**Geared stepper motor, NEMA 23, 20:1**

**Who needs it**
- Builders of small robots, feeders and laboratory machines. They want a slow, strong axis run from the step drivers they already use, without building a gearbox.
- We sell it as a catalogue drive. Mid-priced: buyers compare offers, but a drive that fails on a machine costs us the account.

**Targets**
- 5 N m at the output shaft, with 20 N across it at mid-length and 15 N along it
- Ratio 20:1, 50 rpm, full steps of 0.1° or finer at the output
- Backlash under 1.5°
- The motor alone holds 1.7 N m, because lower-ratio versions will share it
- May hold position for hours in 40 °C air
- At most 1.7 kg, and at most 125 mm long behind the mounting face

**What it fits**
- The standard 60 mm gearhead face: four M4 threads on a 70 mm circle, host screws reaching 8 mm in. The body stays within the 60 mm square.
- Pulleys and couplings for an 8 h7 shaft, 28 mm from the face, with a flat 25 mm long and 7 mm over the flat
- The host plate has a 28 mm hole round the shaft, which may sit up to 12 mm off the middle of the face.
- Two-phase bipolar drivers, 2.8 A a phase, 24 V (some hosts 48 V), 18 W at standstill
- Four leads, 500 mm long, stripped. A tug on them must not reach the joints inside.

**Environment**
- Indoor machines with some dust; IP40

**Volume and maker**
- 20,000 a year
- The maker is an established motor and drive manufacturer. It has moulding, sheet-metal, machining, sintering, gear-cutting, casting, press and winding shops, and regular suppliers for forgings, extrusions, heat treatment, coatings, electronics and standard parts.

**Design reasoning**

### The gearbox sets the limit, not the motor

I assume 70% efficiency through the gears, about 89% a stage. The rotor then has to give 5 / (20 × 0.7) = 0.36 N m at 1,000 rpm. The shared motor must hold 1.7 N m, nearly five times that. At full current it could push about 1.89 × 20 × 0.7 = 26 N m into a jammed output. I size the gears for 5 N m, so a jam needs a limit of its own.

### Options weighed

| Choice | Taken | Rejected, and why |
|---|---|---|
| Motor | Hybrid, 1.8° step: 0.09° at the output | Can-stack motor, 7.5° step: 0.375°, too coarse |
| Reduction | Three offset spur stages, six gears | Two planetary stages with three planets each: six planets, two suns, ring gear and carriers. It would stand more torque, which the brief doesn't ask for |
| Number of stages | 3 × 2.67 × 2.5 | Two of about 4.5:1. With 0.5 module, my smallest, a 14:63 first stage reaches 29.8 mm even toward a corner; the case wall is at 27.8 |
| Gears | Hobbed, case-hardened | Plain sintered steel: flank pressure is about 1,000 MPa |
| Housings | Die-cast, bores machined | Milled from solid: too much cutting at 20,000 a year |

### Folding three stages into a 60 mm square

The motor sits on the middle of the face and the output 10 mm below it, within the 12 mm allowed. The tooth counts are 14:42, 15:40 and 16:40, in modules 0.5, 0.6 and 0.8. Centre distances are 14.0, 16.5 and 22.4 mm. The first shaft lies at 125° about the motor axis, and the second where it meshes with both neighbours. The wheels sit one behind another with 0.5 mm between faces, so the case is 33 mm long. The output wheel, 33.1 mm across, clears the case wall by about 0.5 mm.

The tightest tooth is in the second stage. The first shaft's 0.95 N m at 4.5 mm radius is 211 N; over 6 mm of face and 0.6 module, with a form factor near 3, that is about 175 MPa at the root. Case-hardened steel stands about 430 MPa there, and about 1,500 on the flanks against the 1,000 in the table.

### The bush beside the last mesh

The last mesh carries 5 / 0.016 = 313 N. Together with the second mesh it puts about 275 N on the second shaft's front bush. A 5 mm bore with 4.1 mm of bearing length would see 13 MPa, and I allow 10 for oil-filled bronze. That bush is therefore 8 × 12 × 6: 275 / (8 × 4.6) = 7.5 MPa. The rear bush carries 160 N at 7.7 MPa. Mesh losses raise both, still below 9.

The output runs in a shielded 688 ball bearing in front and a bronze bush behind. The 20 N side load adds 20 × 46.5 / 31 = 30 N at the ball bearing, to about 210 N from the last mesh. A 688 is rated for some 570 N at rest.

### A 0.1 mm air gap from ordinary castings

Torque needs a small gap, so few parts may stand between stator and rotor. The stator bore is honed to 35 mm after welding, and both caps centre in it on 2 mm pilots. Pilot and bearing seat are turned in one chucking. The rotor is ground to 34.8 mm on its own centres. I estimate that pilots and bearings take 0.06 mm of the gap at worst. Heat and the magnets' pull raise that to about 0.09, a thin margin that is still to be tested.

The rotor has two magnet sets, because a ring magnet passes only the flux its face can carry. Two 608 bearings hold the rotor, with a wave washer preloading the rear one at 30 N. A shim, picked for each motor, takes up the scatter in stack length.

Each coil has 26 turns of 0.53 mm wire. Four in series are 14.2 m, or 1.13 ohm, and two phases at 2.8 A give 2 × 2.8² × 1.13 = 18 W.

### Joining a hard pinion to a non-magnetic shaft

The rotor shaft must not short the magnets, so it is austenitic and can't be case-hardened. The pinion is a separate hardened piece with a 5 mm stem pressed into the shaft's nose. It goes in after the front bearing, because its 8.2 mm teeth don't pass an 8 mm bore.

### Materials and processes

| Pieces | Material | Process, and what it asks |
|---|---|---|
| Gear case, bearing plate, two caps | A380 | Die-cast with draft and 0.4 mm stock; seats milled or turned; case painted |
| Stator and rotor sheets | M400-50A, 0.5 mm | Stamped, interlocked by half-sheared pegs |
| Rotor spacer | Aluminium 5052 | Stamped |
| Rotor shaft | Stainless 303 | Turned, ground |
| Pinions, wheels | 16MnCr5 | Turned, hobbed, case-hardened; seats ground |
| Output shaft | 42CrMo4 | Turned, milled, hardened, ground, blackened |
| Slot insulators | PA6-GF30 | Moulded; 0.9 mm liners with 0.5° draft |
| Connection board | FR4 | Etched, routed |
| Grommet | NBR | Moulded |

Bearings, bushes, magnets, screws, key, circlip, dowels, shim and washers are bought.

### Leads that can be pulled

The leads are soldered to a half-ring board on the rear insulator. They leave through a grommet whose neck is wider inside than outside. Resin fills 3 mm of its funnel round the leads, so a pull wedges the resin into the grommet and the grommet into the cap, and spares the pads.

### Assembly and service

1. Weld the stator pack, hone it, push in the insulators, wind the coils, then fit board, grommet and potting.
2. Press the rotor stacks on with the magnets and spacer, grind the rotor, then press on the bearings and the pinion.
3. Close the motor with four M3 × 70 screws and magnetise it.
4. Press the wheels onto their shafts. The output wheel also has a key and circlip.
5. Load the case from behind, grease it, and close it with the plate on two dowels and two screws.
6. Turn the pinion into mesh. The plate's 44 mm spigot centres the motor, and four M4 screws clamp flange, plate and case together.

The gearbox comes off with those four screws. The motor stays closed in service, since a magnetised rotor is pulled against the bore once a cap is off.

### Check against the brief

- **5 N m with 20 N across and 15 N along:** met by calculation at 2.8 A, missed at the lower current set against jams. Bushes stay under 9 MPa, and the shaft sees about 70 MPa at its flat, or 140 with the notch, against the 330 that 42CrMo4 stands in reversed torsion. The 15 N puts under 1 MPa on the rear thrust washer. The output has 0.2 mm of end play.
- **20:1 and step:** met, 0.09°.
- **50 rpm:** to be tested. Back-EMF at 1,000 rpm is about 0.48 × 105 = 50 V. On 24 V and full current I estimate 0.5 N m at the rotor against 0.36 needed.
- **Backlash:** met by calculation. Tooth thinning gives 0.36 + 0.19 + 0.08 = 0.63°, and bush play adds up to about 0.3°. The key's play adds another 0.3° if the output wheel's press fit slips.
- **Motor holds 1.7 N m:** to be tested; the estimate is 1.9 at full current, which can't stay on for hours.
- **Hours of holding at 40 °C:** missed at full current, to be tested at half. Warm copper turns 18 W into about 24 W. Over 0.028 m² at 12 W/m²K that is about 71 K of rise, or 111 °C at the case if the host plate takes no heat. That is close to the 130 °C of class B wire and too hot for the NBR grommet and a bare hand, so the data sheet has the driver halve its current at standstill. Then 24 / 4 = 6 W gives about 18 K of rise, and the rotor's 1.9 / 2 = 0.95 N m still holds the 5 / 20 = 0.25 N m that the load puts on it. It excepts the 0.45 A set against jams, half of which would leave only 1.9 × 0.225 / 2.8 = 0.15 N m. For long slow runs it sets half current too, which gives 0.95 N m at the rotor against the 0.36 needed.
- **Mass:** met, 1.5 kg.
- **Length and section:** met, 109.5 mm over the grommet, within 60 × 60.
- **Face, shaft and plate hole:** met, with threads 10 mm deep, a boss 24 mm across, and a 7.99 mm shaft 28 mm long, its flat 25 mm long and 7 mm over.
- **Driver and 18 W:** the current is met; at full current 18 W is met with cold coils only, at half it is 6 W.
- **Leads:** met at 500 mm with stripped, tinned ends; pull to be tested.
- **IP40:** met. The widest opening, round the shaft, is 0.36 mm, and the limit is 1 mm.
- **No failures on machines:** not shown. An endurance run at 5 N m and 50 rpm has to show wear and heat.
- **Mid-range price:** not costed, which has to be done before release.

Weak spots, of which the first two are still open:
- Nothing inside limits torque, and a jam at 2.8 A overloads teeth and bearings and may slip the motor pinion in its shaft. Where the output can jam, the driver is set to about 0.45 A, which at 70% efficiency leaves only about 4.3 N m, and full speed then needs the 48 V supply. That misses the brief, so the first wheel needs a slip clutch instead of its press fit, set above the 0.95 N m it passes; what teeth and bushes then bear has to be worked out.
- The pinion's press fit takes the shaft's thin nose past yield at full interference. It needs less interference, and the torque it then holds has to be worked out.
- The gears don't lock without power, so a raised load can drop on someone. The data sheet therefore asks for a brake or counterweight on every axis that raises a load.

I haven't yet worked the clutch, which must fit the 15.5 mm and 0.2 kg left, or the pinion's lighter fit into the model that follows, and that holds up its release.

design.py (build123d, millimetres) builds the pieces and their assembly, and ends with product, the parts list, where each made piece names the folder of its shop programs. Its other words: bodies: what moves as one, the first standing still; joins: how the copies of a body hold; joints: a tree, each at 0 in the pose drawn; flexible: thin and springy; couples: gears, screws, belts and cables; cables: drawn only; order: each copy with the way it comes from, and how far; show: about six seconds of the product at work; stands: false if it is held, hung or bolted down; mounted: what a wall, door or bench holds; in_place: wound, tied or threaded where it sits; yearly: how many are made in a year; spec: the ratings, loads, sizes and flows of such a product; drives: what moves each axis; tools: tool points with their payload. Part 1 of 2:

FILE: design.py
"""Geared hybrid stepper motor: NEMA 23, 76 long, with a 20:1 offset spur gearbox.

Pieces are built as seen from behind: Y is up, and Z runs along the shafts toward the rear.
"""

import math

from build123d import *


# Main sizes. A name that ends in _AT is a distance behind the mounting face.
FRAME = 60
FRAME_R = 5
CASE_L = 33
FRONT_CAP_L = 12
STACK_L = 54
REAR_CAP_L = 10
STACK_AT = CASE_L + FRONT_CAP_L
REAR_CAP_AT = STACK_AT + STACK_L
OFFSET = 10  # output shaft below the motor axis
MOUNT_PCD = 70  # standard face of 60 mm gearheads: four M4
MOUNT_DEPTH = 10
LEAD_IN = 0.3
STOCK = 0.4  # machining stock on die castings
CAST_R, CORE_R = 1, 0.7  # inside corners of the castings
M3, M3_CORE, M3_CLEAR = 3, 2.5, 3.4
M4, M4_CORE, M4_CLEAR = 4, 3.3, 4.5

# Gear train, 14:42, 15:40, 16:40 = 20:1. Each gear is (module, teeth, shift)
PRESSURE_ANGLE = 20
BACKLASH = 0.05  # off each tooth, which is hardened and not ground: 0.6 degrees at the output
MOTOR_PINION, FIRST_WHEEL = (0.5, 14, 0.2), (0.5, 42, -0.2)
FIRST_PINION, SECOND_WHEEL = (0.6, 15, 0.3), (0.6, 40, -0.3)
SECOND_PINION, OUTPUT_WHEEL = (0.8, 16, 0.3), (0.8, 40, -0.3)
FIRST_SHAFT_ANGLE = 125  # about the motor axis
FIRST_WHEEL_W, SECOND_WHEEL_W, OUTPUT_WHEEL_W = 5, 6, 8.5
FIRST_PINION_W, MOTOR_PINION_W = 7.5, 6
WHEEL_GAP = 0.5
FIRST_SEAT_D, SECOND_SEAT_D, OUTPUT_SEAT_D = 7, 8, 10  # bores of the wheels
PRESS = 0.02  # interference of a ground or sized part in its bore
DRIVE_PRESS = 0.03  # interference of a seat that carries torque without a key
SLIDE = 0.02  # play on the lead of a seat, where a part stands square and can still be turned
OUTPUT_PRESS_L = 7  # the output wheel is on its key before it reaches this length of its seat
HUB_D, HUB_L = 18, 3.5  # of the output wheel
STEM_D, STEM_L = 5, 7  # of the motor pinion, pressed into the rotor shaft

# Bought parts
BEARING_608 = (8, 22, 7, 12.5)  # bore, outside, width, outside of the inner ring
BEARING_688 = (8, 16, 5, 10.6)
BUSH_BORE, BUSH_D, BUSH_L = 5, 9, 5
LARGE_BUSH_BORE, LARGE_BUSH_D, LARGE_BUSH_L = 8, 12, 6  # beside the last mesh: 275 N and 7.5 MPa at the rated torque
WASHER_D, WASHER_T = 10, 0.5
WAVE_D, WAVE_BORE, WAVE_T, WAVE_H = 21.6, 17.8, 0.3, 1.2  # as fitted; 1.75 high when free, so it presses with 30 N
SHIM_D, SHIM_BORE, SHIM_T = 21.9, 16, 0.3  # DIN 988, 16 x 22; picked for each motor, 0.1 to 1 thick, to give the wave washer its fitted height
DOWEL_D, DOWEL_L = 3, 8
KEY_W, KEY_L, KEY_IN_SHAFT, KEY_IN_HUB, KEY_PLAY = 3, 10, 1.8, 1.4, 0.03  # DIN 6885 A, with a D10 keyway in the hub
CLIP_T, CLIP_GROOVE_D, CLIP_GROOVE_W = 1, 9.6, 1.1  # DIN 471
CLIP_BACK, CLIP_LUG, CLIP_LUG_W, CLIP_GAP, CLIP_HOLE = 1.8, 3.3, 3, 2.4, 1.5
PAN_HEADS = {M3: (5.6, 2.4), M4: (8, 3.1)}  # ISO 7045: across, high
TIE_SCREW_L, FLANGE_SCREW_L, PLATE_SCREW_L = 70, 20, 10
PLAIN_WASHER, LOCK_WASHER = (9, 4.3, 0.8), (7.6, 4.1, 0.9)  # ISO 7089 and DIN 127, M4: outside, hole, thickness

# Gear case
CASE_DRAFT = 1
CASE_EDGE_R = 0.6
FACE_RELIEF_D, FACE_RELIEF_DEPTH = 53, 0.5
BOSS_D, BOSS_H, BOSS_EDGE_R, BOSS_FOOT_R = 24, 3, 0.4, 0.6
SHAFT_HOLE_D = 8.7
MOUNT_SINK_D = 5
CASE_WALL, CASE_FLOOR, CASE_ROOM_DRAFT = 2.2, 3, 1.7
PAD_X, PAD_Y, PAD_R = 21.2, 12.6, 3.4  # corner pads that take the screws and dowels
BEARING_HUB_D, RIB_W, RIB_TOP = 22, 2.5, 4.5
BUSH_TOP_AT, OUTPUT_BEARING_AT = 8, -1
OUTPUT_RELIEF_D, RELIEF_DEPTH = 13, 0.5  # clears a bearing's inner ring
DOWEL_SEAT_D = DOWEL_D - PRESS
SIDE_X, SIDE_Y, DOWEL_X = 25.2, 16, 24.5  # plate screws and dowels
FLANGE_THREAD, PLATE_THREAD, PLATE_DRILL, DOWEL_DEPTH = 11.5, 8.5, 10.2, 6.5  # depths under the plate

# Bearing plate
PLATE_T = 3
PLATE_SEAT, PLATE_SEAT_R, PLATE_PLAY = 57, 3.5, 0.2
SPIGOT_D, SPIGOT_WALL, SPIGOT_PLAY = 44, 2.5, 0.03
PINION_HOLE_D, BUSH_LAND = 8.5, 14
DOWEL_PLAY = 0.03
PLATE_AT = CASE_L - PLATE_T
SPIGOT_H = BUSH_L - PLATE_T

# Shafts
SHAFT_D, SHAFT_L, FLAT_L, OVER_FLAT = 8, 28, 25, 7
FLAT_ANGLE = 85
CENTRE_D, CENTRE_SINK_D, CENTRE_DEPTH = 1.6, 2.5, 3
JOURNAL_PLAY, JOURNAL_SHORT, REAR_JOURNAL_L = 0.03, 0.3, 5.5  # a front journal ends short of its seat's floor
JOURNAL_D = BUSH_BORE - JOURNAL_PLAY
THRUST_COLLAR_D = 11  # runs on the face of the large bush
UNDERCUT_W, UNDERCUT_DEPTH = 0.8, 0.15  # grinding relief at a shoulder
END_PLAY = 0.2
BODY_D, OUTPUT_COLLAR_D, OUTPUT_COLLAR_L, CLIP_LAND = 6.6, 12, 2, 1.5
ROTOR_SEAT_D, ROTOR_LEAD_L, ROTOR_COLLAR_D = 10, 2, 11.5
STEM_SINK_D, STEM_REAMED, STEM_DRILLED = 5.6, STEM_L + 0.5, STEM_L + 1.5  # the pinion's hole, whose mouth is the grinding centre
SHAFT_PLAY, BEARING_PRESS = 0.01, 0.005  # h7 on the shaft end, k5 under a ball bearing
GEARS_AT = BUSH_TOP_AT + WASHER_T
SECOND_WHEEL_AT = GEARS_AT + OUTPUT_WHEEL_W + WHEEL_GAP
FIRST_WHEEL_AT = SECOND_WHEEL_AT + SECOND_WHEEL_W + WHEEL_GAP
NOSE_AT = FIRST_WHEEL_AT + MOTOR_PINION_W
SHOULDER_AT = PLATE_AT - WASHER_T - END_PLAY
CLIP_AT = GEARS_AT + OUTPUT_WHEEL_W + HUB_L
KEY_AT = (GEARS_AT + CLIP_AT) / 2

# Stator
MOTOR = 56.4  # NEMA 23
SCALLOP, SCALLOP_R, LOBE_R = 19.4, 5, 2
SEAM_PITCH, SEAM_W, SEAM_DEPTH = 15.4, 2.6, 0.3  # grooves for the stack's weld seams
SEAM_R = SEAM_W**2 / (8 * SEAM_DEPTH) + SEAM_DEPTH / 2
SHEET = 0.5
LOCK_D, LOCK_H, LOCK_PRESS = 1.5, 0.25, 0.01  # half-sheared pegs, with which the die locks each sheet into the next
STATOR_SHEETS = round(STACK_L / SHEET)  # a sheet more or less sets the stack to within 0.25, which the preload shim takes up
BORE_D, POLES, POLE_TEETH, POLE_W = 35, 8, 6, 5.6  # the bore is honed in the welded stack
SHOE_BACK, YOKE, SLOT_OPENING = 19.4, 24.7, 1.9
SHOE_R = 1  # blends each shoe into its pole, where the flux of the two outer teeth passes
TOOTH_GAP, TOOTH_DEPTH = 1.3, 0.8
TIE_X, TIE_Y = 15.5, 24.3

# Rotor
AIR_GAP = 0.1  # between the honed bore and the rotor, which is ground on its centres; pilots and bearings take 0.06 of it at most
ROTOR_D, ROTOR_TEETH = BORE_D - 2 * AIR_GAP, 50
CUP_SHEETS = 21  # the die gauges the strip, and a sheet more or less sets each cup to within 0.25
CUP_LOCKS, CUP_LOCK_PCD = 5, 24
MAGNET_D, MAGNET_BORE, MAGNET_T, SPACER_T = 32, 10.2, 2.5, 1
REAR_GAP = 0.5  # from the rotor to the rear pilot; 1.5 is left at the front, where the errors of cups and magnets add up to 1.25 at most
TOOTH_PITCH = 360 / ROTOR_TEETH
CUP_L = CUP_SHEETS * SHEET
SET_L = 2 * CUP_L + MAGNET_T
ROTOR_L = 2 * SET_L + SPACER_T

# End caps
FLANGE_T, FLANGE_DRAFT, FLANGE_EDGE_R, CAP_DRAFT = 5.5, 2, 0.5, 1.5
NOTCH_W, NOTCH_DEPTH = 7.7, 3
POCKET, POCKET_R, POCKET_DRAFT = 25.2, 2, 3  # octagon round the coil ends
FRONT_POCKET_DEPTH, REAR_POCKET_DEPTH = 7.5, 8
PILOT_D, PILOT_H = BORE_D - 0.03, 2  # centres the cap in the stator's honed bore
GROOVE_IN_D, GROOVE_OUT_D, GROOVE_DEPTH = 26, 31.6, 6.5  # cored between bearing seat and pilot
RECESS_DEPTH, MOTOR_RELIEF_D, NECK_HOLE_D = SPIGOT_H + 0.2, 17, 8.5
REAR_SEAT_DEPTH = 8.5
HEAD_SEAT_D, HEAD_SEAT_DEPTH = 5.8, 2.5
FRONT_BEARING_AT = STACK_AT - BEARING_608[2]
SHIM_AT = REAR_CAP_AT + REAR_SEAT_DEPTH - SHIM_T
WAVE_AT = SHIM_AT - WAVE_H
REAR_BEARING_AT = WAVE_AT - BEARING_608[2]
ROTOR_AT = REAR_CAP_AT - PILOT_H - REAR_GAP - ROTOR_L

# Insulators, coils and board
LINER, LINER_PLAY, LINER_DRAFT, LINER_L = 0.9, 0.05, 0.5, STACK_L / 2 - 0.2
CHEEK_IN, CHEEK_OUT, CHEEK_H, CHEEK_R = 18.8, 24.7, 5, 0.5
PEG_W, PEG_T, PEG_H, PEG_PLAY = 2.4, 0.9, 1.2, 0.12
COIL_PLAY, COIL_SIDE, COIL_END = 0.3, 3.5, 3.5  # room for six layers of five wires, with the needle's way left free
BOARD_T, BOARD_IN, BOARD_OUT, BOARD_END, BOARD_R = 0.8, 19, 24.2, 4.5, 0.6
LEAD_PAD_PITCH, LEAD_PAD_X, LEAD_PAD_Y = 2.2, 0.5, 20.4  # the leads are soldered flat on top, clear of the coil below
LEAD_WAY_W, LEAD_WAY_Y, LEAD_WAY_DEPTH = 11, 21.9, 0.8  # board and outer cheek are cut back where the leads leave
TAIL_PAD_R, TAIL_HOLE_D = 23.6, 0.8
TAIL_ANGLES = (157.5, 112.5, 67.5, 22.5)  # B-, A-, B+, A+
TURNS, WIRE_D, LEAD_D = 26, 0.53, 1.5  # the wire is 0.58 over its enamel; four coils give 1.13 ohm
COIL_IN, COIL_OUT = SHOE_BACK + LINER + COIL_PLAY, YOKE - LINER - COIL_PLAY

# Grommet
GROMMET_W, GROMMET_L, GROMMET_T, GROMMET_R = 12, 10.5, 1.5, 0.4
GROMMET_HOLE_D, GROMMET_HOLE_Z = 5, 5.2
DOVETAIL_OUT, DOVETAIL_IN, DOVETAIL_L, FUNNEL_W = 9, 11, 8.5, 8
GROMMET_SQUEEZE, POTTING_L = 0.2, 3  # the neck's oversize at each side, and the resin in its funnel

# Leads, in the order green, blue, black, red
BUNDLE_R, TWIST_PITCH, BUNDLE_ANGLES = 1.2, 50, (-25, 65, 245, 155)
EXIT_LEAN, ARCH_R, SAG_R = 25, 16, 120
LEAD_DRAWN = 100  # the leads are 500 long and end tinned; their far part is left off

ON_FACE = (Align.CENTER, Align.CENTER, Align.MIN)


def polar(radius, angle):
    return radius * math.cos(math.radians(angle)), radius * math.sin(math.radians(angle))


def heading(a, b):
    return math.degrees(math.atan2(b[1] - a[1], b[0] - a[0]))


def centres(pinion, wheel):
    return pinion[0] * (pinion[1] + wheel[1]) / 2


def tip_d(gear):
    module, teeth, shift = gear
    return module * (teeth + 2 + 2 * shift)


def second_axis():
    """The second shaft lies where it meshes with both the first shaft and the output."""
    span, near, far = math.dist(OUTPUT_XY, FIRST_XY), centres(SECOND_PINION, OUTPUT_WHEEL), centres(FIRST_PINION, SECOND_WHEEL)
    swing = math.degrees(math.acos((span**2 + near**2 - far**2) / (2 * span * near)))
    x, y = polar(near, heading(OUTPUT_XY, FIRST_XY) - swing)
    return OUTPUT_XY[0] + x, OUTPUT_XY[1] + y


MOTOR_XY, OUTPUT_XY = (0, 0), (0, -OFFSET)
FIRST_XY = polar(centres(MOTOR_PINION, FIRST_WHEEL), FIRST_SHAFT_ANGLE)
SECOND_XY = second_axis()
MOUNT_HOLES = [polar(MOUNT_PCD / 2, 45 + 90 * k) for k in range(4)]
PLATE_SCREWS = [(-SIDE_X, SIDE_Y), (SIDE_X, -SIDE_Y)]
DOWELS = [(DOWEL_X, SIDE_Y), (-DOWEL_X, -SIDE_Y)]
TIE_HOLES = [(TIE_X, TIE_Y), (-TIE_X, TIE_Y), (-TIE_X, -TIE_Y), (TIE_X, -TIE_Y)]
FRONT_BUSHES = [(FIRST_XY, BUSH_D, BUSH_L), (SECOND_XY, LARGE_BUSH_D, LARGE_BUSH_L)]  # place, outside, length
REAR_BUSHES = [FIRST_XY, SECOND_XY, OUTPUT_XY]
STATOR_LOCKS = [(y, x) for x, y in TIE_HOLES]
ROTOR_LOCKS = [polar(CUP_LOCK_PCD / 2, 360 * k / CUP_LOCKS) for k in range(CUP_LOCKS)]
LEAD_PADS = [(LEAD_PAD_X + (k - 1.5) * LEAD_PAD_PITCH, LEAD_PAD_Y) for k in range(4)]
TAIL_PADS = [polar(TAIL_PAD_R, angle) for angle in TAIL_ANGLES]


# Sketches and tools that several pieces share


def octagon(apothem):
    return RegularPolygon(apothem, POLES, major_radius=False, rotation=180 / POLES, mode=Mode.PRIVATE)


def motor_outline(inset=0):
    """The motor's square, scalloped at the corners for the flange screws."""
    with BuildSketch() as outline:
        Rectangle(MOTOR - 2 * inset, 2 * (SCALLOP - inset))
        Rectangle(2 * (SCALLOP - inset), MOTOR - 2 * inset)
        fillet([v for v in outline.vertices() if abs(abs(v.X) - abs(v.Y)) < 0.01], SCALLOP_R + inset)
        fillet([v for v in outline.vertices() if max(abs(v.X), abs(v.Y)) > MOTOR / 2 - inset - 0.01], LOBE_R - inset)
    return outline.sketch


def cap_body(wide_at, narrow_at):
    """The motor's outline with the die's draft."""
    with BuildPart() as body:
        for z in (wide_at, narrow_at):
            with BuildSketch(Plane.XY.offset(z)):
                add(motor_outline(abs(z - wide_at) * math.tan(math.radians(CAP_DRAFT))))
        loft(ruled=True)
    return body.part


def gear_outline(gear, tip):
    """Involute teeth with rounded roots; one tooth stands on +X."""
    module, teeth, shift = gear
    angle = math.radians(PRESSURE_ANGLE)
    base, root, corner = module * teeth / 2 * math.cos(angle), module * (teeth / 2 - 1.25 + shift), module / 6
    thick = module * (math.pi / 2 + 2 * shift * math.tan(angle)) - BACKLASH

    def half(radius):
        roll = math.acos(min(base / radius, 1))
        return math.degrees(thick / (module * teeth) + math.tan(angle) - angle - math.tan(roll) + roll)

    low = max(base, root + corner)
    radii = [low + (tip / 2 - low) * (k / 4) ** 1.5 for k in range(5)]
    if base > root + 1.5 * corner:
        radii.insert(0, root + corner)
    foot = half(radii[0]) + math.degrees(corner / root)
    with BuildSketch() as outline:
        with BuildLine():
            for k in range(teeth):
                at = 360 * k / teeth
                for side in (-1, 1):
                    Spline([polar(r, at + side * half(r)) for r in radii])
                    ends = [polar(root, at + side * foot), polar(radii[0], at + side * half(radii[0]))]
                    RadiusArc(*ends, side * 1.3 * corner)
                ThreePointArc([polar(tip / 2, at + side * half(tip / 2)) for side in (-1, 0, 1)])
                ThreePointArc([polar(root, at + a) for a in (foot, 180 / teeth, 360 / teeth - foot)])
        make_face()
    return outline.sketch


def turned(points):
    """A solid of revolution about Z, from its half section as (diameter, z)."""
    with BuildPart() as solid:
        with BuildSketch(Plane.XZ):
            Polygon([(d / 2, z) for d, z in points], align=None)
        revolve(axis=Axis.Z)
    return solid.part


def bore(d, mouth, floor, lead=LEAD_IN):
    """The room of a flat-bottomed bore, with a lead-in at its mouth."""
    way = math.copysign(1, floor - mouth)
    return turned([(0, mouth), (d + 2 * lead, mouth), (d, mouth + way * lead), (d, floor), (0, floor)])


def drilled(d, mouth, end):
    """The room of a blind hole that ends in the drill's point."""
    return turned([(0, mouth), (d, mouth), (d, end), (0, end + math.copysign(0.3 * d, end - mouth))])


def at_height(part, z):
    return ShapeList(edge for edge in part.edges() if all(abs(edge.position_at(t).Z - z) < 0.001 for t in (0, 0.5, 1)))


def cored(d, mouth, floor, draft, end_r=0):
    """A drafted core pin or boss, d across at its mouth."""
    with BuildPart() as pin:
        add(turned([(0, mouth), (d, mouth), (d - 2 * abs(floor - mouth) * math.tan(math.radians(draft)), floor), (0, floor)]))
        if end_r:
            fillet(at_height(pin, floor), end_r)
    return pin.part


def locking_sheet(sketch, locks):
    """A lamination with a pit in its front and a peg on its back at each lock."""
    with BuildPart() as sheet:
        extrude(sketch, amount=SHEET)
        with Locations(locks):
            Cylinder(LOCK_D / 2, LOCK_H, align=ON_FACE, mode=Mode.SUBTRACT)
        with Locations([(*xy, SHEET) for xy in locks]):
            Cylinder((LOCK_D + LOCK_PRESS) / 2, LOCK_H, align=ON_FACE)
    return sheet.part


def end_sheet(sketch, locks):
    """The lamination that ends a pack: its locks are pierced, so that no peg stands out."""
    with BuildPart() as sheet:
        extrude(sketch, amount=SHEET)
        with Locations(locks):
            Hole(LOCK_D / 2)
    return sheet.part


# Gearbox housing


def case_room():
    """The inside of the gear case as cast: corner pads, bush bosses, bearing hub and ribs."""
    inside, top = FRAME / 2 - CASE_WALL, CASE_L + STOCK
    with BuildPart() as room:
        with BuildSketch(Plane.XY.offset(top)) as plan:
            Rectangle(2 * inside, 2 * PAD_Y)
            Rectangle(2 * PAD_X, 2 * inside)
            fillet([v for v in plan.vertices() if max(abs(v.X), abs(v.Y)) < inside - 0.01], PAD_R)
            fillet([v for v in plan.vertices() if max(abs(v.X), abs(v.Y)) > inside - 0.01], 2.5 * CAST_R)
        extrude(amount=CASE_FLOOR - top, taper=CASE_ROOM_DRAFT)
        fillet(at_height(room, CASE_FLOOR), CAST_R)
        for xy, outside, _ in FRONT_BUSHES:
            with Locations(xy):
                add(cored(outside + 2 * CASE_WALL, CASE_FLOOR, BUSH_TOP_AT + STOCK, 4), mode=Mode.SUBTRACT)
        with Locations(OUTPUT_XY):
            add(cored(BEARING_HUB_D, CASE_FLOOR, RIB_TOP + STOCK, 7), mode=Mode.SUBTRACT)
        for end in (FIRST_XY, SECOND_XY, (-PAD_X, -SIDE_Y), (PAD_X, -SIDE_Y)):
            with BuildSketch(Plane.XY.offset(CASE_FLOOR)):
                with Locations(Location(OUTPUT_XY, heading(OUTPUT_XY, end))):
                    Rectangle(math.dist(OUTPUT_XY, end) + RIB_W, RIB_W, align=(Align.MIN, Align.CENTER))
            extrude(amount=RIB_TOP - CASE_FLOOR, taper=8, mode=Mode.SUBTRACT)
        with BuildSketch(Plane.XY.offset(top)):
            RectangleRounded(PLATE_SEAT - STOCK, PLATE_SEAT - STOCK, PLATE_SEAT_R)
        extrude(amount=-PLATE_T, taper=5)
        for xy, outside, long in FRONT_BUSHES:
            with Locations(xy):
                add(cored(outside - STOCK, BUSH_TOP_AT + STOCK, BUSH_TOP_AT - long + STOCK, 4.5, CORE_R))
        with Locations(OUTPUT_XY):
            add(cored(BEARING_688[1] - STOCK, RIB_TOP + STOCK, OUTPUT_BEARING_AT + STOCK, 4.5, CORE_R))
    return room.part


def case_casting():
    top = CASE_L + STOCK
    with BuildPart() as case:
        with BuildSketch(Plane.XY.offset(top)):
            RectangleRounded(FRAME, FRAME, FRAME_R)
        extrude(amount=-top, taper=CASE_DRAFT)
        fillet(at_height(case, 0), CASE_EDGE_R)
        add(cored(FACE_RELIEF_D, 0, FACE_RELIEF_DEPTH, 45, CAST_R), mode=Mode.SUBTRACT)
        with Locations(OUTPUT_XY):
            add(cored(BOSS_D, FACE_RELIEF_DEPTH, -BOSS_H, 2.5, BOSS_EDGE_R))
        fillet(at_height(case, FACE_RELIEF_DEPTH).sort_by(SortBy.LENGTH)[0], BOSS_FOOT_R)
        add(case_room(), mode=Mode.SUBTRACT)
    return case.part


def make_gear_case():
    with BuildPart() as case:
        add(case_casting())
        split(bisect_by=Plane.XY.offset(CASE_L), keep=Keep.BOTTOM)
        with BuildSketch(Plane.XY.offset(PLATE_AT)):
            RectangleRounded(PLATE_SEAT, PLATE_SEAT, PLATE_SEAT_R)
        extrude(amount=PLATE_T, mode=Mode.SUBTRACT)
        chamfer(case.faces().sort_by(Axis.Z)[-1].inner_wires()[0].edges(), LEAD_IN)
        for xy, outside, long in FRONT_BUSHES:
            with Locations((*xy, BUSH_TOP_AT)):
                Cylinder(outside / 2 + CASE_WALL, 2 * STOCK, align=ON_FACE, mode=Mode.SUBTRACT)
                add(bore(outside, 0, -long), mode=Mode.SUBTRACT)
        with Locations(OUTPUT_XY):
            add(bore(BEARING_688[1], RIB_TOP + STOCK, OUTPUT_BEARING_AT), mode=Mode.SUBTRACT)
        with Locations((*OUTPUT_XY, OUTPUT_BEARING_AT)):
            Hole(OUTPUT_RELIEF_D / 2, RELIEF_DEPTH)
            Hole(SHAFT_HOLE_D / 2, BOSS_H)
        with Locations(MOUNT_HOLES):
            Hole(M4_CORE / 2, CASE_L)
            add(bore(M4, 0, MOUNT_DEPTH, (MOUNT_SINK_D - M4) / 2), mode=Mode.SUBTRACT)
            add(bore(M4, PLATE_AT, PLATE_AT - FLANGE_THREAD), mode=Mode.SUBTRACT)
        with Locations(PLATE_SCREWS):
            add(drilled(M3_CORE, PLATE_AT, PLATE_AT - PLATE_DRILL), mode=Mode.SUBTRACT)
            add(bore(M3, PLATE_AT, PLATE_AT - PLATE_THREAD), mode=Mode.SUBTRACT)
        with Locations(DOWELS):
            add(drilled(DOWEL_D - 0.2, PLATE_AT, PLATE_AT - DOWEL_DEPTH - 1), mode=Mode.SUBTRACT)
            add(bore(DOWEL_SEAT_D, PLATE_AT, PLATE_AT - DOWEL_DEPTH), mode=Mode.SUBTRACT)
    return case.part


def plate_casting():
    size, top = PLATE_SEAT - 2 * PLATE_PLAY, BUSH_L + STOCK
    with BuildPart() as plate:
        with BuildSketch(Plane.XY.offset(-STOCK)):
            RectangleRounded(size, size, PLATE_SEAT_R)
        extrude(amount=PLATE_T + 2 * STOCK, taper=2.5)
        add(cored(SPIGOT_D + 2 * STOCK, PLATE_T + STOCK, top, 4))
        fillet(at_height(plate, PLATE_T + STOCK).sort_by(SortBy.LENGTH)[-1], CORE_R)
        with BuildSketch(Plane.XY.offset(top)) as pockets:
            Circle(SPIGOT_D / 2 - SPIGOT_WALL)
            Rectangle(BUSH_LAND, SPIGOT_D, mode=Mode.SUBTRACT)
            with Locations((0, SECOND_XY[1] - BUSH_LAND / 2)):
                Rectangle(SPIGOT_D, SPIGOT_D, align=(Align.CENTER, Align.MIN), mode=Mode.SUBTRACT)
            fillet(pockets.vertices(), 1.5 * CAST_R)
        extrude(amount=-SPIGOT_H - STOCK, taper=7, mode=Mode.SUBTRACT)
        fillet(at_height(plate, PLATE_T), CORE_R)
    return plate.part


def make_bearing_plate():
    with BuildPart() as plate:
        add(plate_casting())
        split(bisect_by=Plane.XY, keep=Keep.TOP)
        spigot = SPIGOT_D - SPIGOT_PLAY
        add(turned([(0, BUSH_L), (spigot - 2 * LEAD_IN, BUSH_L), (spigot, BUSH_L - LEAD_IN), (spigot, PLATE_T), (2 * FRAME, PLATE_T), (2 * FRAME, 2 * BUSH_L), (0, 2 * BUSH_L)]), mode=Mode.SUBTRACT)
        with Locations(REAR_BUSHES):
            add(bore(BUSH_D, BUSH_L, 0), mode=Mode.SUBTRACT)
        add(bore(PINION_HOLE_D, BUSH_L, 0), mode=Mode.SUBTRACT)
        with Locations(MOUNT_HOLES):
            Hole(M4_CLEAR / 2)
        with Locations(PLATE_SCREWS):
            Hole(M3_CLEAR / 2)
        with Locations(DOWELS):
            Hole((DOWEL_D + DOWEL_PLAY) / 2)
    return plate.part


# Motor end caps. The face on the stator is z = 0, and the cap lies below it.


def cap_hollow(depth, seat_depth):
    """What the die cores out of an end cap from the stator's side: coil pocket, ring groove and bearing seat."""
    top = PILOT_H + STOCK
    with BuildPart() as hollow:
        with BuildSketch(Plane.XY.offset(STOCK)) as plan:
            add(octagon(POCKET))
            fillet(plan.vertices(), POCKET_R)
        extrude(amount=-depth - STOCK, taper=POCKET_DRAFT)
        add(cored(PILOT_D + 4 * STOCK, -depth, top, 3), mode=Mode.SUBTRACT)
        fillet(at_height(hollow, -depth), CAST_R)
        lean = 2 * GROOVE_DEPTH * math.tan(math.radians(3.8))
        add(turned([(GROOVE_IN_D, top), (GROOVE_OUT_D, top), (GROOVE_OUT_D - lean, top - GROOVE_DEPTH), (GROOVE_IN_D + lean, top - GROOVE_DEPTH)]))
        fillet(at_height(hollow, top - GROOVE_DEPTH), CORE_R)
        add(cored(BEARING_608[1] - STOCK, top, STOCK - seat_depth, 3.2, CORE_R))
    return hollow.part


def cap_cuts(seat_depth):
    """What one chucking turns away: the stator face, the pilot and the bearing seat."""
    outside, top = 2 * FRAME, 2 * PILOT_H
    with BuildPart() as cuts:
        add(turned([(0, PILOT_H), (PILOT_D - 2 * LEAD_IN, PILOT_H), (PILOT_D, PILOT_H - LEAD_IN), (PILOT_D, 0), (outside, 0), (outside, top), (0, top)]))
        add(bore(BEARING_608[1], PILOT_H, -seat_depth))
    return cuts.part


def flange_blank():
    with BuildPart() as flange:
        with BuildSketch(Plane.XY.offset(-FRONT_CAP_L - STOCK)):
            RectangleRounded(FRAME, FRAME, FRAME_R)
        extrude(amount=FLANGE_T + STOCK, taper=FLANGE_DRAFT)
        fillet(at_height(flange, FLANGE_T - FRONT_CAP_L), FLANGE_EDGE_R)
    return flange.part


def flange_notches():
    """Two at each side, so that they clear the plate screws' heads either way up."""
    with BuildPart() as notches:
        with BuildSketch(Plane.XY.offset(-FRONT_CAP_L - STOCK)):
            with GridLocations(2 * SIDE_X + NOTCH_W, 2 * SIDE_Y, 2, 2):
                SlotCenterToCenter(NOTCH_W, NOTCH_W)
        extrude(amount=NOTCH_DEPTH + STOCK, taper=5)
        fillet(notches.edges().group_by(Axis.Z)[-1], CORE_R)
    return notches.part


def front_cap_casting():
    face, shoulder = -FRONT_CAP_L - STOCK, FLANGE_T - FRONT_CAP_L
    with BuildPart() as cap:
        add(flange_blank())
        add(cap_body(shoulder, STOCK))
        fillet(cap.faces().filter_by(Plane.XY).sort_by(Axis.Z)[1].inner_wires()[0].edges(), FLANGE_EDGE_R)
        add(cored(PILOT_D + 4 * STOCK, -FRONT_POCKET_DEPTH, PILOT_H + STOCK, 3))
        add(cap_hollow(FRONT_POCKET_DEPTH, BEARING_608[2]), mode=Mode.SUBTRACT)
        add(cored(SPIGOT_D - STOCK, face, RECESS_DEPTH + 0.2 - FRONT_CAP_L, 7, CORE_R), mode=Mode.SUBTRACT)
        add(flange_notches(), mode=Mode.SUBTRACT)
    return cap.part


def make_front_cap():
    with BuildPart() as cap:
        add(front_cap_casting())
        split(bisect_by=Plane.XY.offset(-FRONT_CAP_L), keep=Keep.TOP)
        add(cap_cuts(BEARING_608[2]), mode=Mode.SUBTRACT)
        add(bore(SPIGOT_D, -FRONT_CAP_L, RECESS_DEPTH - FRONT_CAP_L), mode=Mode.SUBTRACT)
        with Locations((0, 0, -BEARING_608[2])):
            Hole(MOTOR_RELIEF_D / 2, RELIEF_DEPTH)
            Hole(NECK_HOLE_D / 2)
        with Locations(MOUNT_HOLES):
            Hole(M4_CLEAR / 2)
        with Locations(TIE_HOLES):
            add(bore(M3, 0, -FRONT_CAP_L), mode=Mode.SUBTRACT)
    return cap.part


def rear_cap_blank():
    with BuildPart() as blank:
        add(cap_body(STOCK, -REAR_CAP_L))
        fillet(at_height(blank, -REAR_CAP_L), LEAD_IN)
    return blank.part


def dovetail(inner, outer, over=0):
    """The grommet's neck between two distances from the motor axis: wider inside, so that it can't be pulled out."""
    with BuildSketch() as neck:
        half = [(DOVETAIL_OUT + (DOVETAIL_IN - DOVETAIL_OUT) * (MOTOR / 2 - y) / (MOTOR / 2 - POCKET)) / 2 + over for y in (inner, outer)]
        Polygon((half[0], inner), (half[1], outer), (-half[1], outer), (-half[0], inner), align=None)
    return neck.sketch


def rear_cap_casting():
    with BuildPart() as cap:
        add(rear_cap_blank())
        add(cored(PILOT_D + 4 * STOCK, -REAR_POCKET_DEPTH, PILOT_H + STOCK, 3))
        add(cap_hollow(REAR_POCKET_DEPTH, REAR_SEAT_DEPTH), mode=Mode.SUBTRACT)
        with BuildSketch(Plane.XY.offset(STOCK)):
            add(dovetail(POCKET - 2 * CAST_R, MOTOR / 2 + CAST_R))
        extrude(amount=-DOVETAIL_L - STOCK, taper=POCKET_DRAFT, mode=Mode.SUBTRACT)
    return cap.part


def make_rear_cap():
    with BuildPart() as cap:
        add(rear_cap_casting())
        add(cap_cuts(REAR_SEAT_DEPTH), mode=Mode.SUBTRACT)
        with Locations([Location((*xy, -REAR_CAP_L), (180, 0, 0)) for xy in TIE_HOLES]):
            CounterBoreHole(M3_CLEAR / 2, HEAD_SEAT_D / 2, HEAD_SEAT_DEPTH)
    return cap.part


# Stator


def slot_corners(inset=0):
    """The winding slot between the pole on +X and the next one, from its throat round."""
    half, lean = 180 / POLES, math.cos(math.pi / POLES)
    side = [(SHOE_BACK + inset, POLE_W / 2 + inset), (YOKE - inset, POLE_W / 2 + inset)]
    other = [polar(math.hypot(*p), 2 * half - heading(MOTOR_XY, p)) for p in reversed(side)]
    return [polar((SHOE_BACK + inset) / lean, half), *side, polar((YOKE - inset) / lean, half), *other]


def slot_outline(inset=0):
    """The slot, rounded where the shoes meet their poles; inside the liner these corners are sharp."""
    corners = slot_corners(inset)
    with BuildSketch() as outline:
        Polygon(corners, align=None)
        if inset <= LINER_PLAY:
            fillet([outline.vertices().sort_by_distance(corner)[0] for corner in (corners[1], corners[-1])], SHOE_R - inset)
    return outline.sketch


def slot_openings(reach):
    """The gaps between the pole shoes, through which the needle winds."""
    with BuildSketch() as openings:
        with PolarLocations(0, POLES, 180 / POLES):
            Rectangle(reach, SLOT_OPENING, align=(Align.MIN, Align.CENTER))
    return openings.sketch


def stator_sketch():
    with BuildSketch() as sheet:
        add(motor_outline())
        with PolarLocations(MOTOR / 2 + SEAM_R - SEAM_DEPTH, 4):
            with GridLocations(0, SEAM_PITCH, 1, 2):
                Circle(SEAM_R, mode=Mode.SUBTRACT)
        with PolarLocations(0, POLES):
            add(slot_outline(), mode=Mode.SUBTRACT)
        Circle(BORE_D / 2, mode=Mode.SUBTRACT)
        add(slot_openings((SHOE_BACK + YOKE) / 2), mode=Mode.SUBTRACT)
        for pole in range(POLES):
            first = 360 * pole / POLES - TOOTH_PITCH * (POLE_TEETH - 2) / 2
            with PolarLocations(BORE_D / 2 + TOOTH_DEPTH - TOOTH_GAP, POLE_TEETH - 1, first, TOOTH_PITCH * (POLE_TEETH - 1)):
                SlotOverall(2 * TOOTH_GAP, TOOTH_GAP, mode=Mode.SUBTRACT)
        with Locations(TIE_HOLES):
            Circle(M3_CLEAR / 2, mode=Mode.SUBTRACT)
    return sheet.sketch


def make_stator_lamination():
    return locking_sheet(stator_sketch(), STATOR_LOCKS)


def make_stator_end_lamination():
    return end_sheet(stator_sketch(), STATOR_LOCKS)


def liner_plug(inset, top):
    """One slot's outline, tapering from the height top to the liner's tip."""
    with BuildPart() as plug:
        with BuildSketch(Plane.XY.offset(top)):
            add(slot_outline(inset - top * math.tan(math.radians(LINER_DRAFT))))
        extrude(amount=-LINER_L - top, taper=LINER_DRAFT)
    return plug.part


def make_slot_insulator():
    """Eight liners that reach half way into the stack, and two cheeks that hold the coil ends."""
    with BuildPart() as insulator:
        with BuildSketch() as cheek:
            add(octagon(CHEEK_OUT))
            fillet(cheek.vertices(), CHEEK_R)
        extrude(amount=CHEEK_H, taper=LINER_DRAFT)
        with BuildSketch():
            add(octagon(CHEEK_IN))
        extrude(amount=CHEEK_H, taper=-LINER_DRAFT, mode=Mode.SUBTRACT)
        with PolarLocations(0, POLES):
            add(liner_plug(LINER_PLAY, 0))
            add(liner_plug(LINER_PLAY + LINER, CHEEK_H), mode=Mode.SUBTRACT)
        rise = CHEEK_H * math.tan(math.radians(LINER_DRAFT))
        with BuildSketch(Plane.XY.offset(CHEEK_H)):  # bed of the coil on each pole
            with PolarLocations((SHOE_BACK + YOKE) / 2, POLES):
                Rectangle(YOKE - SHOE_BACK - 2 * (LINER_PLAY + LINER - rise), 2 * POLE_W)
        extrude(amount=LINER - CHEEK_H, taper=LINER_DRAFT, mode=Mode.SUBTRACT)
        with BuildSketch(Plane.XY.offset(-LINER_L)):  # slits for the winding needle
            with PolarLocations(SHOE_BACK + LINER, POLES, 180 / POLES):
                Rectangle(YOKE - SHOE_BACK, SLOT_OPENING)
        extrude(amount=LINER_L + CHEEK_H, taper=-LINER_DRAFT, mode=Mode.SUBTRACT)
        with BuildSketch(Plane.XY.offset(CHEEK_H)):  # way for the leads
            with Locations((0, LEAD_WAY_Y)):
                Rectangle(LEAD_WAY_W, POLE_W, align=(Align.CENTER, Align.MIN))
        extrude(amount=-LEAD_WAY_DEPTH, taper=LINER_DRAFT, mode=Mode.SUBTRACT)
        with BuildSketch(Plane.XY.offset(CHEEK_H)):  # pegs for the board
            with PolarLocations(BOARD_IN + PEG_T / 2, 2):
                Rectangle(PEG_T, PEG_W)
        extrude(amount=PEG_H, taper=LINER_DRAFT)
    return insulator.part


def make_coil():
    """The winding on the pole that stands on +X; the middle of the stack is z = 0."""
    wide, long = POLE_W + 2 * (LINER + COIL_PLAY), STACK_L + 2 * LINER
    with BuildPart() as coil:
        with BuildSketch(Plane.YZ.offset(COIL_IN)):
            RectangleRounded(wide + 2 * COIL_SIDE, long + 2 * COIL_END, COIL_SIDE)
            RectangleRounded(wide, long, COIL_PLAY, mode=Mode.SUBTRACT)
        extrude(amount=COIL_OUT - COIL_IN)
        fillet([edge for face in coil.faces().filter_by(Axis.X) for edge in face.outer_wire().edges()], WIRE_D)
    return coil.part


def board_outline():
    with BuildSketch() as outline:
        add(octagon(BOARD_OUT))
        Circle(BOARD_IN, mode=Mode.SUBTRACT)
        with Locations((0, -BOARD_END)):
            Rectangle(FRAME, FRAME, align=(Align.CENTER, Align.MAX), mode=Mode.SUBTRACT)
        with Locations((0, LEAD_WAY_Y)):
            Rectangle(LEAD_WAY_W, FRAME, align=(Align.CENTER, Align.MIN), mode=Mode.SUBTRACT)
        Rectangle(2 * (BOARD_IN + PEG_T + PEG_PLAY), PEG_W + 2 * BOARD_R, mode=Mode.SUBTRACT)
        fillet([v for v in outline.vertices() if math.hypot(v.X, v.Y) > BOARD_IN + 0.01], BOARD_R)
    return outline.sketch


def make_connection_board():
    with BuildPart() as board:
        extrude(board_outline(), amount=BOARD_T)
        with Locations(TAIL_PADS):
            Hole(TAIL_HOLE_D / 2)
    return board.part


def grommet_passage():
    """Round outside, and flared inside so that the leads fan out to the board."""
    with BuildPart() as passage:
        for y, wide in ((POCKET, FUNNEL_W), (MOTOR / 2 + GROMMET_T, GROMMET_HOLE_D + 0.1)):
            with BuildSketch(Plane.XZ.offset(-y)):
                with Locations((0, GROMMET_HOLE_Z)):
                    SlotOverall(wide, GROMMET_HOLE_D)
        loft(ruled=True)
    return passage.part


def make_grommet():
    with BuildPart() as grommet:
        with BuildSketch():
            with Locations((0, (MOTOR + GROMMET_T) / 2)):
                Rectangle(GROMMET_W, GROMMET_T)
        extrude(amount=GROMMET_L)
        fillet(grommet.edges().filter_by(Axis.Y).group_by(Axis.Z)[-1], 2 * GROMMET_R)
        fillet(grommet.faces().sort_by(Axis.Y)[-1].edges().sort_by(Axis.Z)[1:], GROMMET_R)
        with BuildSketch():
            add(dovetail(POCKET - CAST_R, MOTOR / 2 + CAST_R, GROMMET_SQUEEZE))
        extrude(amount=DOVETAIL_L, taper=POCKET_DRAFT)
        split(bisect_by=Plane.XZ.offset(-POCKET), keep=Keep.BOTTOM)
        add(grommet_passage(), mode=Mode.SUBTRACT)
    return grommet.part


def in_bundle(k, run):
    """A point of lead k, run along the bundle from the grommet's mouth: it arches over to one side, and twists."""
    lean = math.radians(EXIT_LEAN)
    arch = min(lean + run / ARCH_R, math.pi / 2)
    sag = (run - ARCH_R * (arch - lean)) / SAG_R
    aside = ARCH_R * (math.cos(lean) - math.cos(arch)) + SAG_R * math.sin(sag)
    up = ARCH_R * (math.sin(arch) - math.sin(lean)) - SAG_R * (1 - math.cos(sag))
    across, behind = polar(BUNDLE_R, BUNDLE_ANGLES[k] - 360 * run / TWIST_PITCH)
    return Vector(-aside - across * math.cos(arch + sag), MOTOR / 2 + GROMMET_T + up - across * math.sin(arch + sag), GROMMET_HOLE_Z + behind)


def along_bundle(k, run):
    return (in_bundle(k, run + 0.1) - in_bundle(k, run)).normalized()


def lead_inside(k):
    """From its pad, on which it lies flat, to the grommet's mouth."""
    pad, mouth = Vector(*LEAD_PADS[k], CHEEK_H + BOARD_T + LEAD_D / 2), in_bundle(k, 0)
    aim = mouth - along_bundle(k, 0) * (mouth - pad).length / 3
    return Edge.make_bezier(pad, pad + 0.4 * (Vector(aim.X, aim.Y, pad.Z) - pad), aim, mouth)


def make_lead_potting():
    """Resin bonds the leads into a wedge in the funnel: a pull goes through the grommet into the cap, and spares the pads."""
    with BuildPart() as potting:
        add(grommet_passage())
        split(bisect_by=Plane.XZ.offset(-POCKET - POTTING_L), keep=Keep.TOP)
        for path in map(lead_inside, range(len(LEAD_PADS))):
            with BuildSketch(Plane(path @ 0, z_dir=path % 0)):
                Circle(LEAD_D / 2)
            sweep(path=path, mode=Mode.SUBTRACT)
    return potting.part


# Rotor


def rotor_sketch():
    with BuildSketch() as sheet:
        Circle(ROTOR_D / 2)
        with PolarLocations(ROTOR_D / 2 - TOOTH_DEPTH + TOOTH_GAP, ROTOR_TEETH, TOOTH_PITCH / 2):
            SlotOverall(2 * TOOTH_GAP, TOOTH_GAP, mode=Mode.SUBTRACT)
        Circle(ROTOR_SEAT_D / 2, mode=Mode.SUBTRACT)
    return sheet.sketch


def make_rotor_lamination():
    return locking_sheet(rotor_sketch(), ROTOR_LOCKS)


def make_rotor_end_lamination():
    return end_sheet(rotor_sketch(), ROTOR_LOCKS)


def ring(outside, inside, thick, edge=0):
    with BuildPart() as part:
        with BuildSketch():
            Circle(outside / 2)
            Circle(inside / 2, mode=Mode.SUBTRACT)
        extrude(amount=thick)
        if edge:
            chamfer(part.edges().filter_by(GeomType.CIRCLE), edge)
    return part.part


def make_rotor_spacer():
    return ring(MAGNET_D, MAGNET_BORE, SPACER_T)


def make_rotor_magnet():
    return ring(MAGNET_D, MAGNET_BORE, MAGNET_T, 0.2)


# Shafts and wheels. A shaft is its start and its steps, (diameter, end, ground), with z = 0 on the mounting face.
# A knurled seat is ground to size after knurling, in one holding with the journals.

ROTOR_SHAFT = (NOSE_AT, [
    (BEARING_608[0] - SLIDE, FRONT_BEARING_AT - RELIEF_DEPTH, True),  # the nose, over which the front bearing passes
    (BEARING_608[0] + BEARING_PRESS, STACK_AT, True),
    (ROTOR_SEAT_D - SLIDE, STACK_AT + ROTOR_LEAD_L, True),
    (ROTOR_SEAT_D + DRIVE_PRESS, ROTOR_AT + ROTOR_L, True),
    (ROTOR_COLLAR_D, REAR_BEARING_AT, False),
    (BEARING_608[0] + BEARING_PRESS, WAVE_AT, True)])
MOTOR_PINION_SHAFT = (FIRST_WHEEL_AT, [
    (tip_d(MOTOR_PINION), NOSE_AT, False),
    (STEM_D + DRIVE_PRESS, NOSE_AT + STEM_L, True)])  # knurled
FIRST_SHAFT = (BUSH_TOP_AT - BUSH_L + JOURNAL_SHORT, [
    (JOURNAL_D, GEARS_AT, True),
    (BODY_D, FIRST_WHEEL_AT - FIRST_PINION_W, False),
    (tip_d(FIRST_PINION), FIRST_WHEEL_AT, False),
    (FIRST_SEAT_D + DRIVE_PRESS, SHOULDER_AT, True),  # knurled
    (JOURNAL_D, SHOULDER_AT + REAR_JOURNAL_L, True)])
SECOND_SHAFT = (BUSH_TOP_AT - LARGE_BUSH_L + JOURNAL_SHORT, [
    (LARGE_BUSH_BORE - JOURNAL_PLAY, BUSH_TOP_AT, True),
    (THRUST_COLLAR_D, GEARS_AT, False),
    (tip_d(SECOND_PINION), SECOND_WHEEL_AT, False),
    (SECOND_SEAT_D + DRIVE_PRESS, FIRST_WHEEL_AT, True),  # knurled
    (BODY_D, SHOULDER_AT, False),
    (JOURNAL_D, SHOULDER_AT + REAR_JOURNAL_L, True)])
OUTPUT_SHAFT = (-SHAFT_L, [
    (SHAFT_D - SHAFT_PLAY, OUTPUT_BEARING_AT - RELIEF_DEPTH, True),
    (BEARING_688[0] + BEARING_PRESS, OUTPUT_BEARING_AT + BEARING_688[2], True),
    (OUTPUT_SEAT_D, GEARS_AT - OUTPUT_COLLAR_L, False),
    (OUTPUT_COLLAR_D, GEARS_AT, False),
    (OUTPUT_SEAT_D + PRESS, GEARS_AT + OUTPUT_PRESS_L, True),
    (OUTPUT_SEAT_D - SLIDE, CLIP_AT + CLIP_GROOVE_W + CLIP_LAND, True),
    (SHAFT_D, SHOULDER_AT, False),
    (JOURNAL_D, SHOULDER_AT + REAR_JOURNAL_L, True)])


def shaft_profile(shaft, extra=0):
    """The outline as (diameter, z), chamfered at each free corner; extra is grinding stock on the diameter."""
    start, steps = shaft
    sizes = [0] + [d for d, _, _ in steps] + [0]
    points = []
    for k, (d, end, ground) in enumerate(steps):
        size, lead = d + extra * ground, LEAD_IN + extra * ground / 2
        points += [(d - 2 * LEAD_IN, start), (size, start + lead)] if sizes[k] < d - LEAD_IN else [(size, start)]
        points += [(size, end - lead), (d - 2 * LEAD_IN, end)] if sizes[k + 2] < d - LEAD_IN else [(size, end)]
        start = end
    return points


def undercuts(shaft):
    """The relief at each shoulder of a ground step, as (diameter of its floor, from, to)."""
    start, steps = shaft
    sizes = [0] + [d for d, _, _ in steps] + [0]
    grooves = []
    for k, (d, end, ground) in enumerate(steps):
        if ground and sizes[k] > d + LEAD_IN:
            grooves.append((d - 2 * UNDERCUT_DEPTH, start, start + UNDERCUT_W))
        if ground and sizes[k + 2] > d + LEAD_IN:
            grooves.append((d - 2 * UNDERCUT_DEPTH, end - UNDERCUT_W, end))
        start = end
    return grooves


def groove(d, start, end):
    return turned([(d, start), (d + 2, start), (d + 2, end), (d, end)])


def sink_depth(mouth, hole):
    """Of a centre's 60 degree cone."""
    return (mouth - hole) / 2 / math.tan(math.radians(30))


def centre_hole(mouth, way):
    depths = [(0, 0), (CENTRE_SINK_D, 0), (CENTRE_D, sink_depth(CENTRE_SINK_D, CENTRE_D)), (CENTRE_D, CENTRE_DEPTH), (0, CENTRE_DEPTH + 0.3 * CENTRE_D)]
    return turned([(d, mouth + way * z) for d, z in depths])


def shaft_blank(shaft):
    points = shaft_profile(shaft)
    with BuildPart() as blank:
        add(turned([(0, points[0][1]), *points, (0, points[-1][1])]))
        for relief in undercuts(shaft):
            add(groove(*relief), mode=Mode.SUBTRACT)
        add(centre_hole(points[0][1], 1), mode=Mode.SUBTRACT)
        add(centre_hole(points[-1][1], -1), mode=Mode.SUBTRACT)
    return blank.part


def tooth_gaps(gear, tip, start, end):
    """What the hob takes out of a blank."""
    with BuildPart() as gaps:
        with BuildSketch(Plane.XY.offset(start)):
            Circle(tip / 2 + 1)
            add(gear_outline(gear, tip + 0.1), mode=Mode.SUBTRACT)
        extrude(amount=end - start)
    return gaps.part


def make_rotor_shaft():
    """Austenitic, so that it does not short the magnets; its nose is reamed for the hardened pinion."""
    with BuildPart() as shaft:
        add(shaft_blank(ROTOR_SHAFT))
        with Locations((0, 0, NOSE_AT)):
            add(drilled(STEM_D - 0.2, 0, STEM_DRILLED), mode=Mode.SUBTRACT)
            add(turned([(0, 0), (STEM_SINK_D, 0), (STEM_D, sink_depth(STEM_SINK_D, STEM_D)), (STEM_D, STEM_REAMED), (0, STEM_REAMED)]), mode=Mode.SUBTRACT)
    return shaft.part


def make_motor_pinion():
    with BuildPart() as pinion:
        add(shaft_blank(MOTOR_PINION_SHAFT))
        add(tooth_gaps(MOTOR_PINION, tip_d(MOTOR_PINION), FIRST_WHEEL_AT, NOSE_AT), mode=Mode.SUBTRACT)
    return pinion.part


def make_first_pinion_shaft():
    with BuildPart() as shaft:
        add(shaft_blank(FIRST_SHAFT))
        add(tooth_gaps(FIRST_PINION, tip_d(FIRST_PINION), FIRST_WHEEL_AT - FIRST_PINION_W, FIRST_WHEEL_AT), mode=Mode.SUBTRACT)
    return shaft.part


def make_second_pinion_shaft():
    with BuildPart() as shaft:
        add(shaft_blank(SECOND_SHAFT))
        add(tooth_gaps(SECOND_PINION, tip_d(SECOND_PINION), GEARS_AT, SECOND_WHEEL_AT), mode=Mode.SUBTRACT)
    return shaft.part


def make_output_shaft():
    """The flat and the keyway both face +X."""
    with BuildPart() as shaft:
        add(shaft_blank(OUTPUT_SHAFT))
        add(groove(CLIP_GROOVE_D, CLIP_AT, CLIP_AT + CLIP_GROOVE_W), mode=Mode.SUBTRACT)
        with Locations((OVER_FLAT - SHAFT_D / 2, 0, -SHAFT_L)):
            Box(SHAFT_D, SHAFT_D, FLAT_L, align=(Align.MIN, Align.CENTER, Align.MIN), mode=Mode.SUBTRACT)
        with BuildSketch(Plane.YZ.offset(OUTPUT_SEAT_D / 2 - KEY_IN_SHAFT)):
            with Locations((0, KEY_AT)):
                SlotOverall(KEY_L, KEY_W, rotation=90)
        extrude(amount=KEY_W, mode=Mode.SUBTRACT)
    return shaft.part


def wheel_profile(gear, wide, hub=0):
    """The rim, and the hub behind it, as (diameter, z)."""
    tip = tip_d(gear)
    rim = [(tip - 2 * LEAD_IN, 0), (tip, LEAD_IN), (tip, wide - LEAD_IN), (tip - 2 * LEAD_IN, wide)]
    return rim + ([(HUB_D, wide), (HUB_D, wide + hub - LEAD_IN), (HUB_D - 2 * LEAD_IN, wide + hub)] if hub else [])


def wheel(gear, wide, seat, hub=0):
    long, mouth = wide + hub, seat + 2 * LEAD_IN
    with BuildPart() as part:
        add(turned([*wheel_profile(gear, wide, hub), (mouth, long), (seat, long - LEAD_IN), (seat, LEAD_IN), (mouth, 0)]))
        add(tooth_gaps(gear, tip_d(gear), 0, wide), mode=Mode.SUBTRACT)
    return part.part


def make_first_wheel():
    return wheel(FIRST_WHEEL, FIRST_WHEEL_W, FIRST_SEAT_D)


def make_second_wheel():
    return wheel(SECOND_WHEEL, SECOND_WHEEL_W, SECOND_SEAT_D)

def make_output_wheel():
    with BuildPart() as part:
        add(wheel(OUTPUT_WHEEL, OUTPUT_WHEEL_W, OUTPUT_SEAT_D, HUB_L))
        Box(OUTPUT_SEAT_D / 2 + KEY_IN_HUB, KEY_W + KEY_PLAY, OUTPUT_WHEEL_W + HUB_L, align=(Align.MIN, Align.CENTER, Align.MIN), mode=Mode.SUBTRACT)
    return part.part


# Standard parts


def ball_track(bearing, play):
    inside, outside, wide, _ = bearing
    with BuildPart() as track:
        with Locations((0, 0, wide / 2)):
            Torus((inside + outside) / 4, (outside - inside) / 7 + play)
    return track.part


def make_inner_ring(bearing):
    inside, _, wide, shoulder = bearing
    with BuildPart() as inner:
        add(ring(shoulder, inside, wide, 0.2))
        add(ball_track(bearing, 0.03), mode=Mode.SUBTRACT)
    return inner.part


def make_outer_ring(bearing):
    """With its balls and shields, which run in the inner ring's groove."""
    _, outside, wide, shoulder = bearing
    with BuildPart() as outer:
        add(ring(outside, shoulder + 0.1, wide, 0.2))
        add(ball_track(bearing, 0))
    return outer.part


def make_plain_washer():
    return ring(*PLAIN_WASHER)


def make_lock_washer():
    with BuildPart() as washer:
        add(ring(*LOCK_WASHER))
        Box(LOCK_WASHER[0], LEAD_IN, LOCK_WASHER[2], align=(Align.MIN, Align.CENTER, Align.MIN), mode=Mode.SUBTRACT)
    return washer.part


def make_bush():
    return ring(BUSH_D + PRESS, BUSH_BORE, BUSH_L, LEAD_IN)


def make_large_bush():
    return ring(LARGE_BUSH_D + PRESS, LARGE_BUSH_BORE, LARGE_BUSH_L, LEAD_IN)


def make_thrust_washer():
    return ring(WASHER_D, BUSH_BORE + 0.06, WASHER_T)


def make_wave_washer():
    wave = (WAVE_H - WAVE_T) / 2
    rims = [Edge.make_spline([(*polar(d / 2, a), wave + wave * math.cos(math.radians(3 * a))) for a in range(0, 360, 10)], periodic=True) for d in (WAVE_BORE, WAVE_D)]
    with BuildPart() as washer:
        extrude(Face.make_surface_from_curves(*rims), amount=WAVE_T, dir=(0, 0, 1))
    return washer.part


def make_preload_shim():
    return ring(SHIM_D, SHIM_BORE, SHIM_T)


def make_dowel():
    with BuildPart() as pin:
        Cylinder(DOWEL_D / 2, DOWEL_L, align=ON_FACE)
        chamfer(pin.edges().filter_by(GeomType.CIRCLE), LEAD_IN)
    return pin.part


def make_key():
    with BuildPart() as key:
        with BuildSketch():
            SlotOverall(KEY_L, KEY_W)
        extrude(amount=KEY_W)
        chamfer(at_height(key, 0) + at_height(key, KEY_W), 0.2)
    return key.part


def make_circlip():
    inner, across = CLIP_GROOVE_D / 2, (CLIP_GAP + CLIP_LUG_W) / 2
    down = math.sqrt((inner + CLIP_LUG - CLIP_HOLE) ** 2 - across**2)
    with BuildPart() as clip:
        with BuildSketch():
            with Locations((0, 0.2 * CLIP_BACK)):
                Circle(inner + 0.8 * CLIP_BACK)
            with Locations((-across, -0.6 * inner), (across, -0.6 * inner)):
                Rectangle(CLIP_LUG_W, inner + CLIP_LUG, align=(Align.CENTER, Align.MAX))
            Circle(inner + CLIP_LUG, mode=Mode.INTERSECT)
            Circle(inner, mode=Mode.SUBTRACT)
            Rectangle(CLIP_GAP, inner + 2 * CLIP_LUG, align=(Align.CENTER, Align.MAX), mode=Mode.SUBTRACT)
            with Locations((-across, -down), (across, -down)):
                Circle(CLIP_HOLE / 2, mode=Mode.SUBTRACT)
        extrude(amount=CLIP_T)
    return clip.part


def make_pan_screw(d, length):
    across, high = PAN_HEADS[d]
    with BuildPart() as screw:
        Cylinder(across / 2, high, align=ON_FACE)
        fillet(at_height(screw, high), 0.55 * high)
        Cylinder(d / 2, length, align=(Align.CENTER, Align.CENTER, Align.MAX))
        chamfer(at_height(screw, -length), 0.12 * d)
        for turn in (0, 90):  # cross recess
            with BuildSketch(Plane.XZ.rotated((0, 0, turn))):
                Polygon((-d / 2, high), (-d / 8, high / 4), (d / 8, high / 4), (d / 2, high), align=None)
            extrude(amount=d / 9, both=True, mode=Mode.SUBTRACT)
    return screw.part


# Placing


def spot(xy, y):
    """A point in the product's frame, from its place as seen from behind."""
    return [-xy[0], y, FRAME / 2 + xy[1]]


def place(y, xy=MOTOR_XY, turn=0, flip=False):
    """A piece at y behind the mounting face, turned about its axis; flip points its Z to the front."""
    return Plane(spot(xy, y), x_dir=(-1, 0, 0), z_dir=(0, 1, 0)).location * Rot(0, 0, turn) * Rot(0, 180 * flip, 0)


def meshed(wheel_gear, wheel_xy, wheel_turn, pinion, pinion_xy):
    """The turn at which a pinion's teeth stand in its wheel's gaps."""
    line = heading(wheel_xy, pinion_xy)
    return line + 180 + (180 - (wheel_turn - line) * wheel_gear[1]) / pinion[1]


SECOND_TURN = meshed(OUTPUT_WHEEL, OUTPUT_XY, FLAT_ANGLE, SECOND_PINION, SECOND_XY)
FIRST_TURN = meshed(SECOND_WHEEL, SECOND_XY, SECOND_TURN, FIRST_PINION, FIRST_XY)
ROTOR_TURN = meshed(FIRST_WHEEL, FIRST_XY, FIRST_TURN, MOTOR_PINION, MOTOR_XY)

# Cups north, south, south, north: the south ones stand half a tooth on.
CUPS = [(ROTOR_AT, 0), (ROTOR_AT + CUP_L + MAGNET_T, TOOTH_PITCH / 2), (ROTOR_AT + SET_L + SPACER_T, TOOTH_PITCH / 2), (ROTOR_AT + ROTOR_L - CUP_L, 0)]
MAGNETS_AT = [ROTOR_AT + CUP_L, ROTOR_AT + ROTOR_L - CUP_L - MAGNET_T]
POLE_ANGLES = [90 - 360 * k / POLES for k in range(POLES)]

if __name__ == "__main__":
    stator_sheet, rotor_sheet, insulator, coil, magnet = make_stator_lamination(), make_rotor_lamination(), make_slot_insulator(), make_coil(), make_rotor_magnet()
    rotor_end_sheet, motor_inner, motor_outer = make_rotor_end_lamination(), make_inner_ring(BEARING_608), make_outer_ring(BEARING_608)
    bush, washer, dowel, plain_washer, lock_washer = make_bush(), make_thrust_washer(), make_dowel(), make_plain_washer(), make_lock_washer()
    tie_screw, flange_screw, plate_screw = make_pan_screw(M3, TIE_SCREW_L), make_pan_screw(M4, FLANGE_SCREW_L), make_pan_screw(M3, PLATE_SCREW_L)
    assembly = Compound(children=[
        place(0) * make_gear_case(),  # Gear case-1
        place(PLATE_AT) * make_bearing_plate(),  # Bearing plate-1
        place(STACK_AT) * make_front_cap(),  # Front cap-1
        place(REAR_CAP_AT, flip=True) * make_rear_cap(),  # Rear cap-1
        *[place(STACK_AT + k * SHEET) * stator_sheet for k in range(STATOR_SHEETS - 1)],  # Stator lamination
        place(REAR_CAP_AT - SHEET) * make_stator_end_lamination(),  # Stator end lamination-1
        place(STACK_AT, flip=True) * insulator,  # Slot insulator-1
        place(REAR_CAP_AT) * insulator,  # Slot insulator-2
        *[place(STACK_AT + STACK_L / 2, turn=angle) * coil for angle in POLE_ANGLES],  # Coil
        place(REAR_CAP_AT + CHEEK_H) * make_connection_board(),  # Connection board-1
        place(REAR_CAP_AT) * make_grommet(),  # Grommet-1
        place(REAR_CAP_AT) * make_lead_potting(),  # Lead potting-1
        place(0) * make_rotor_shaft(),  # Rotor shaft-1
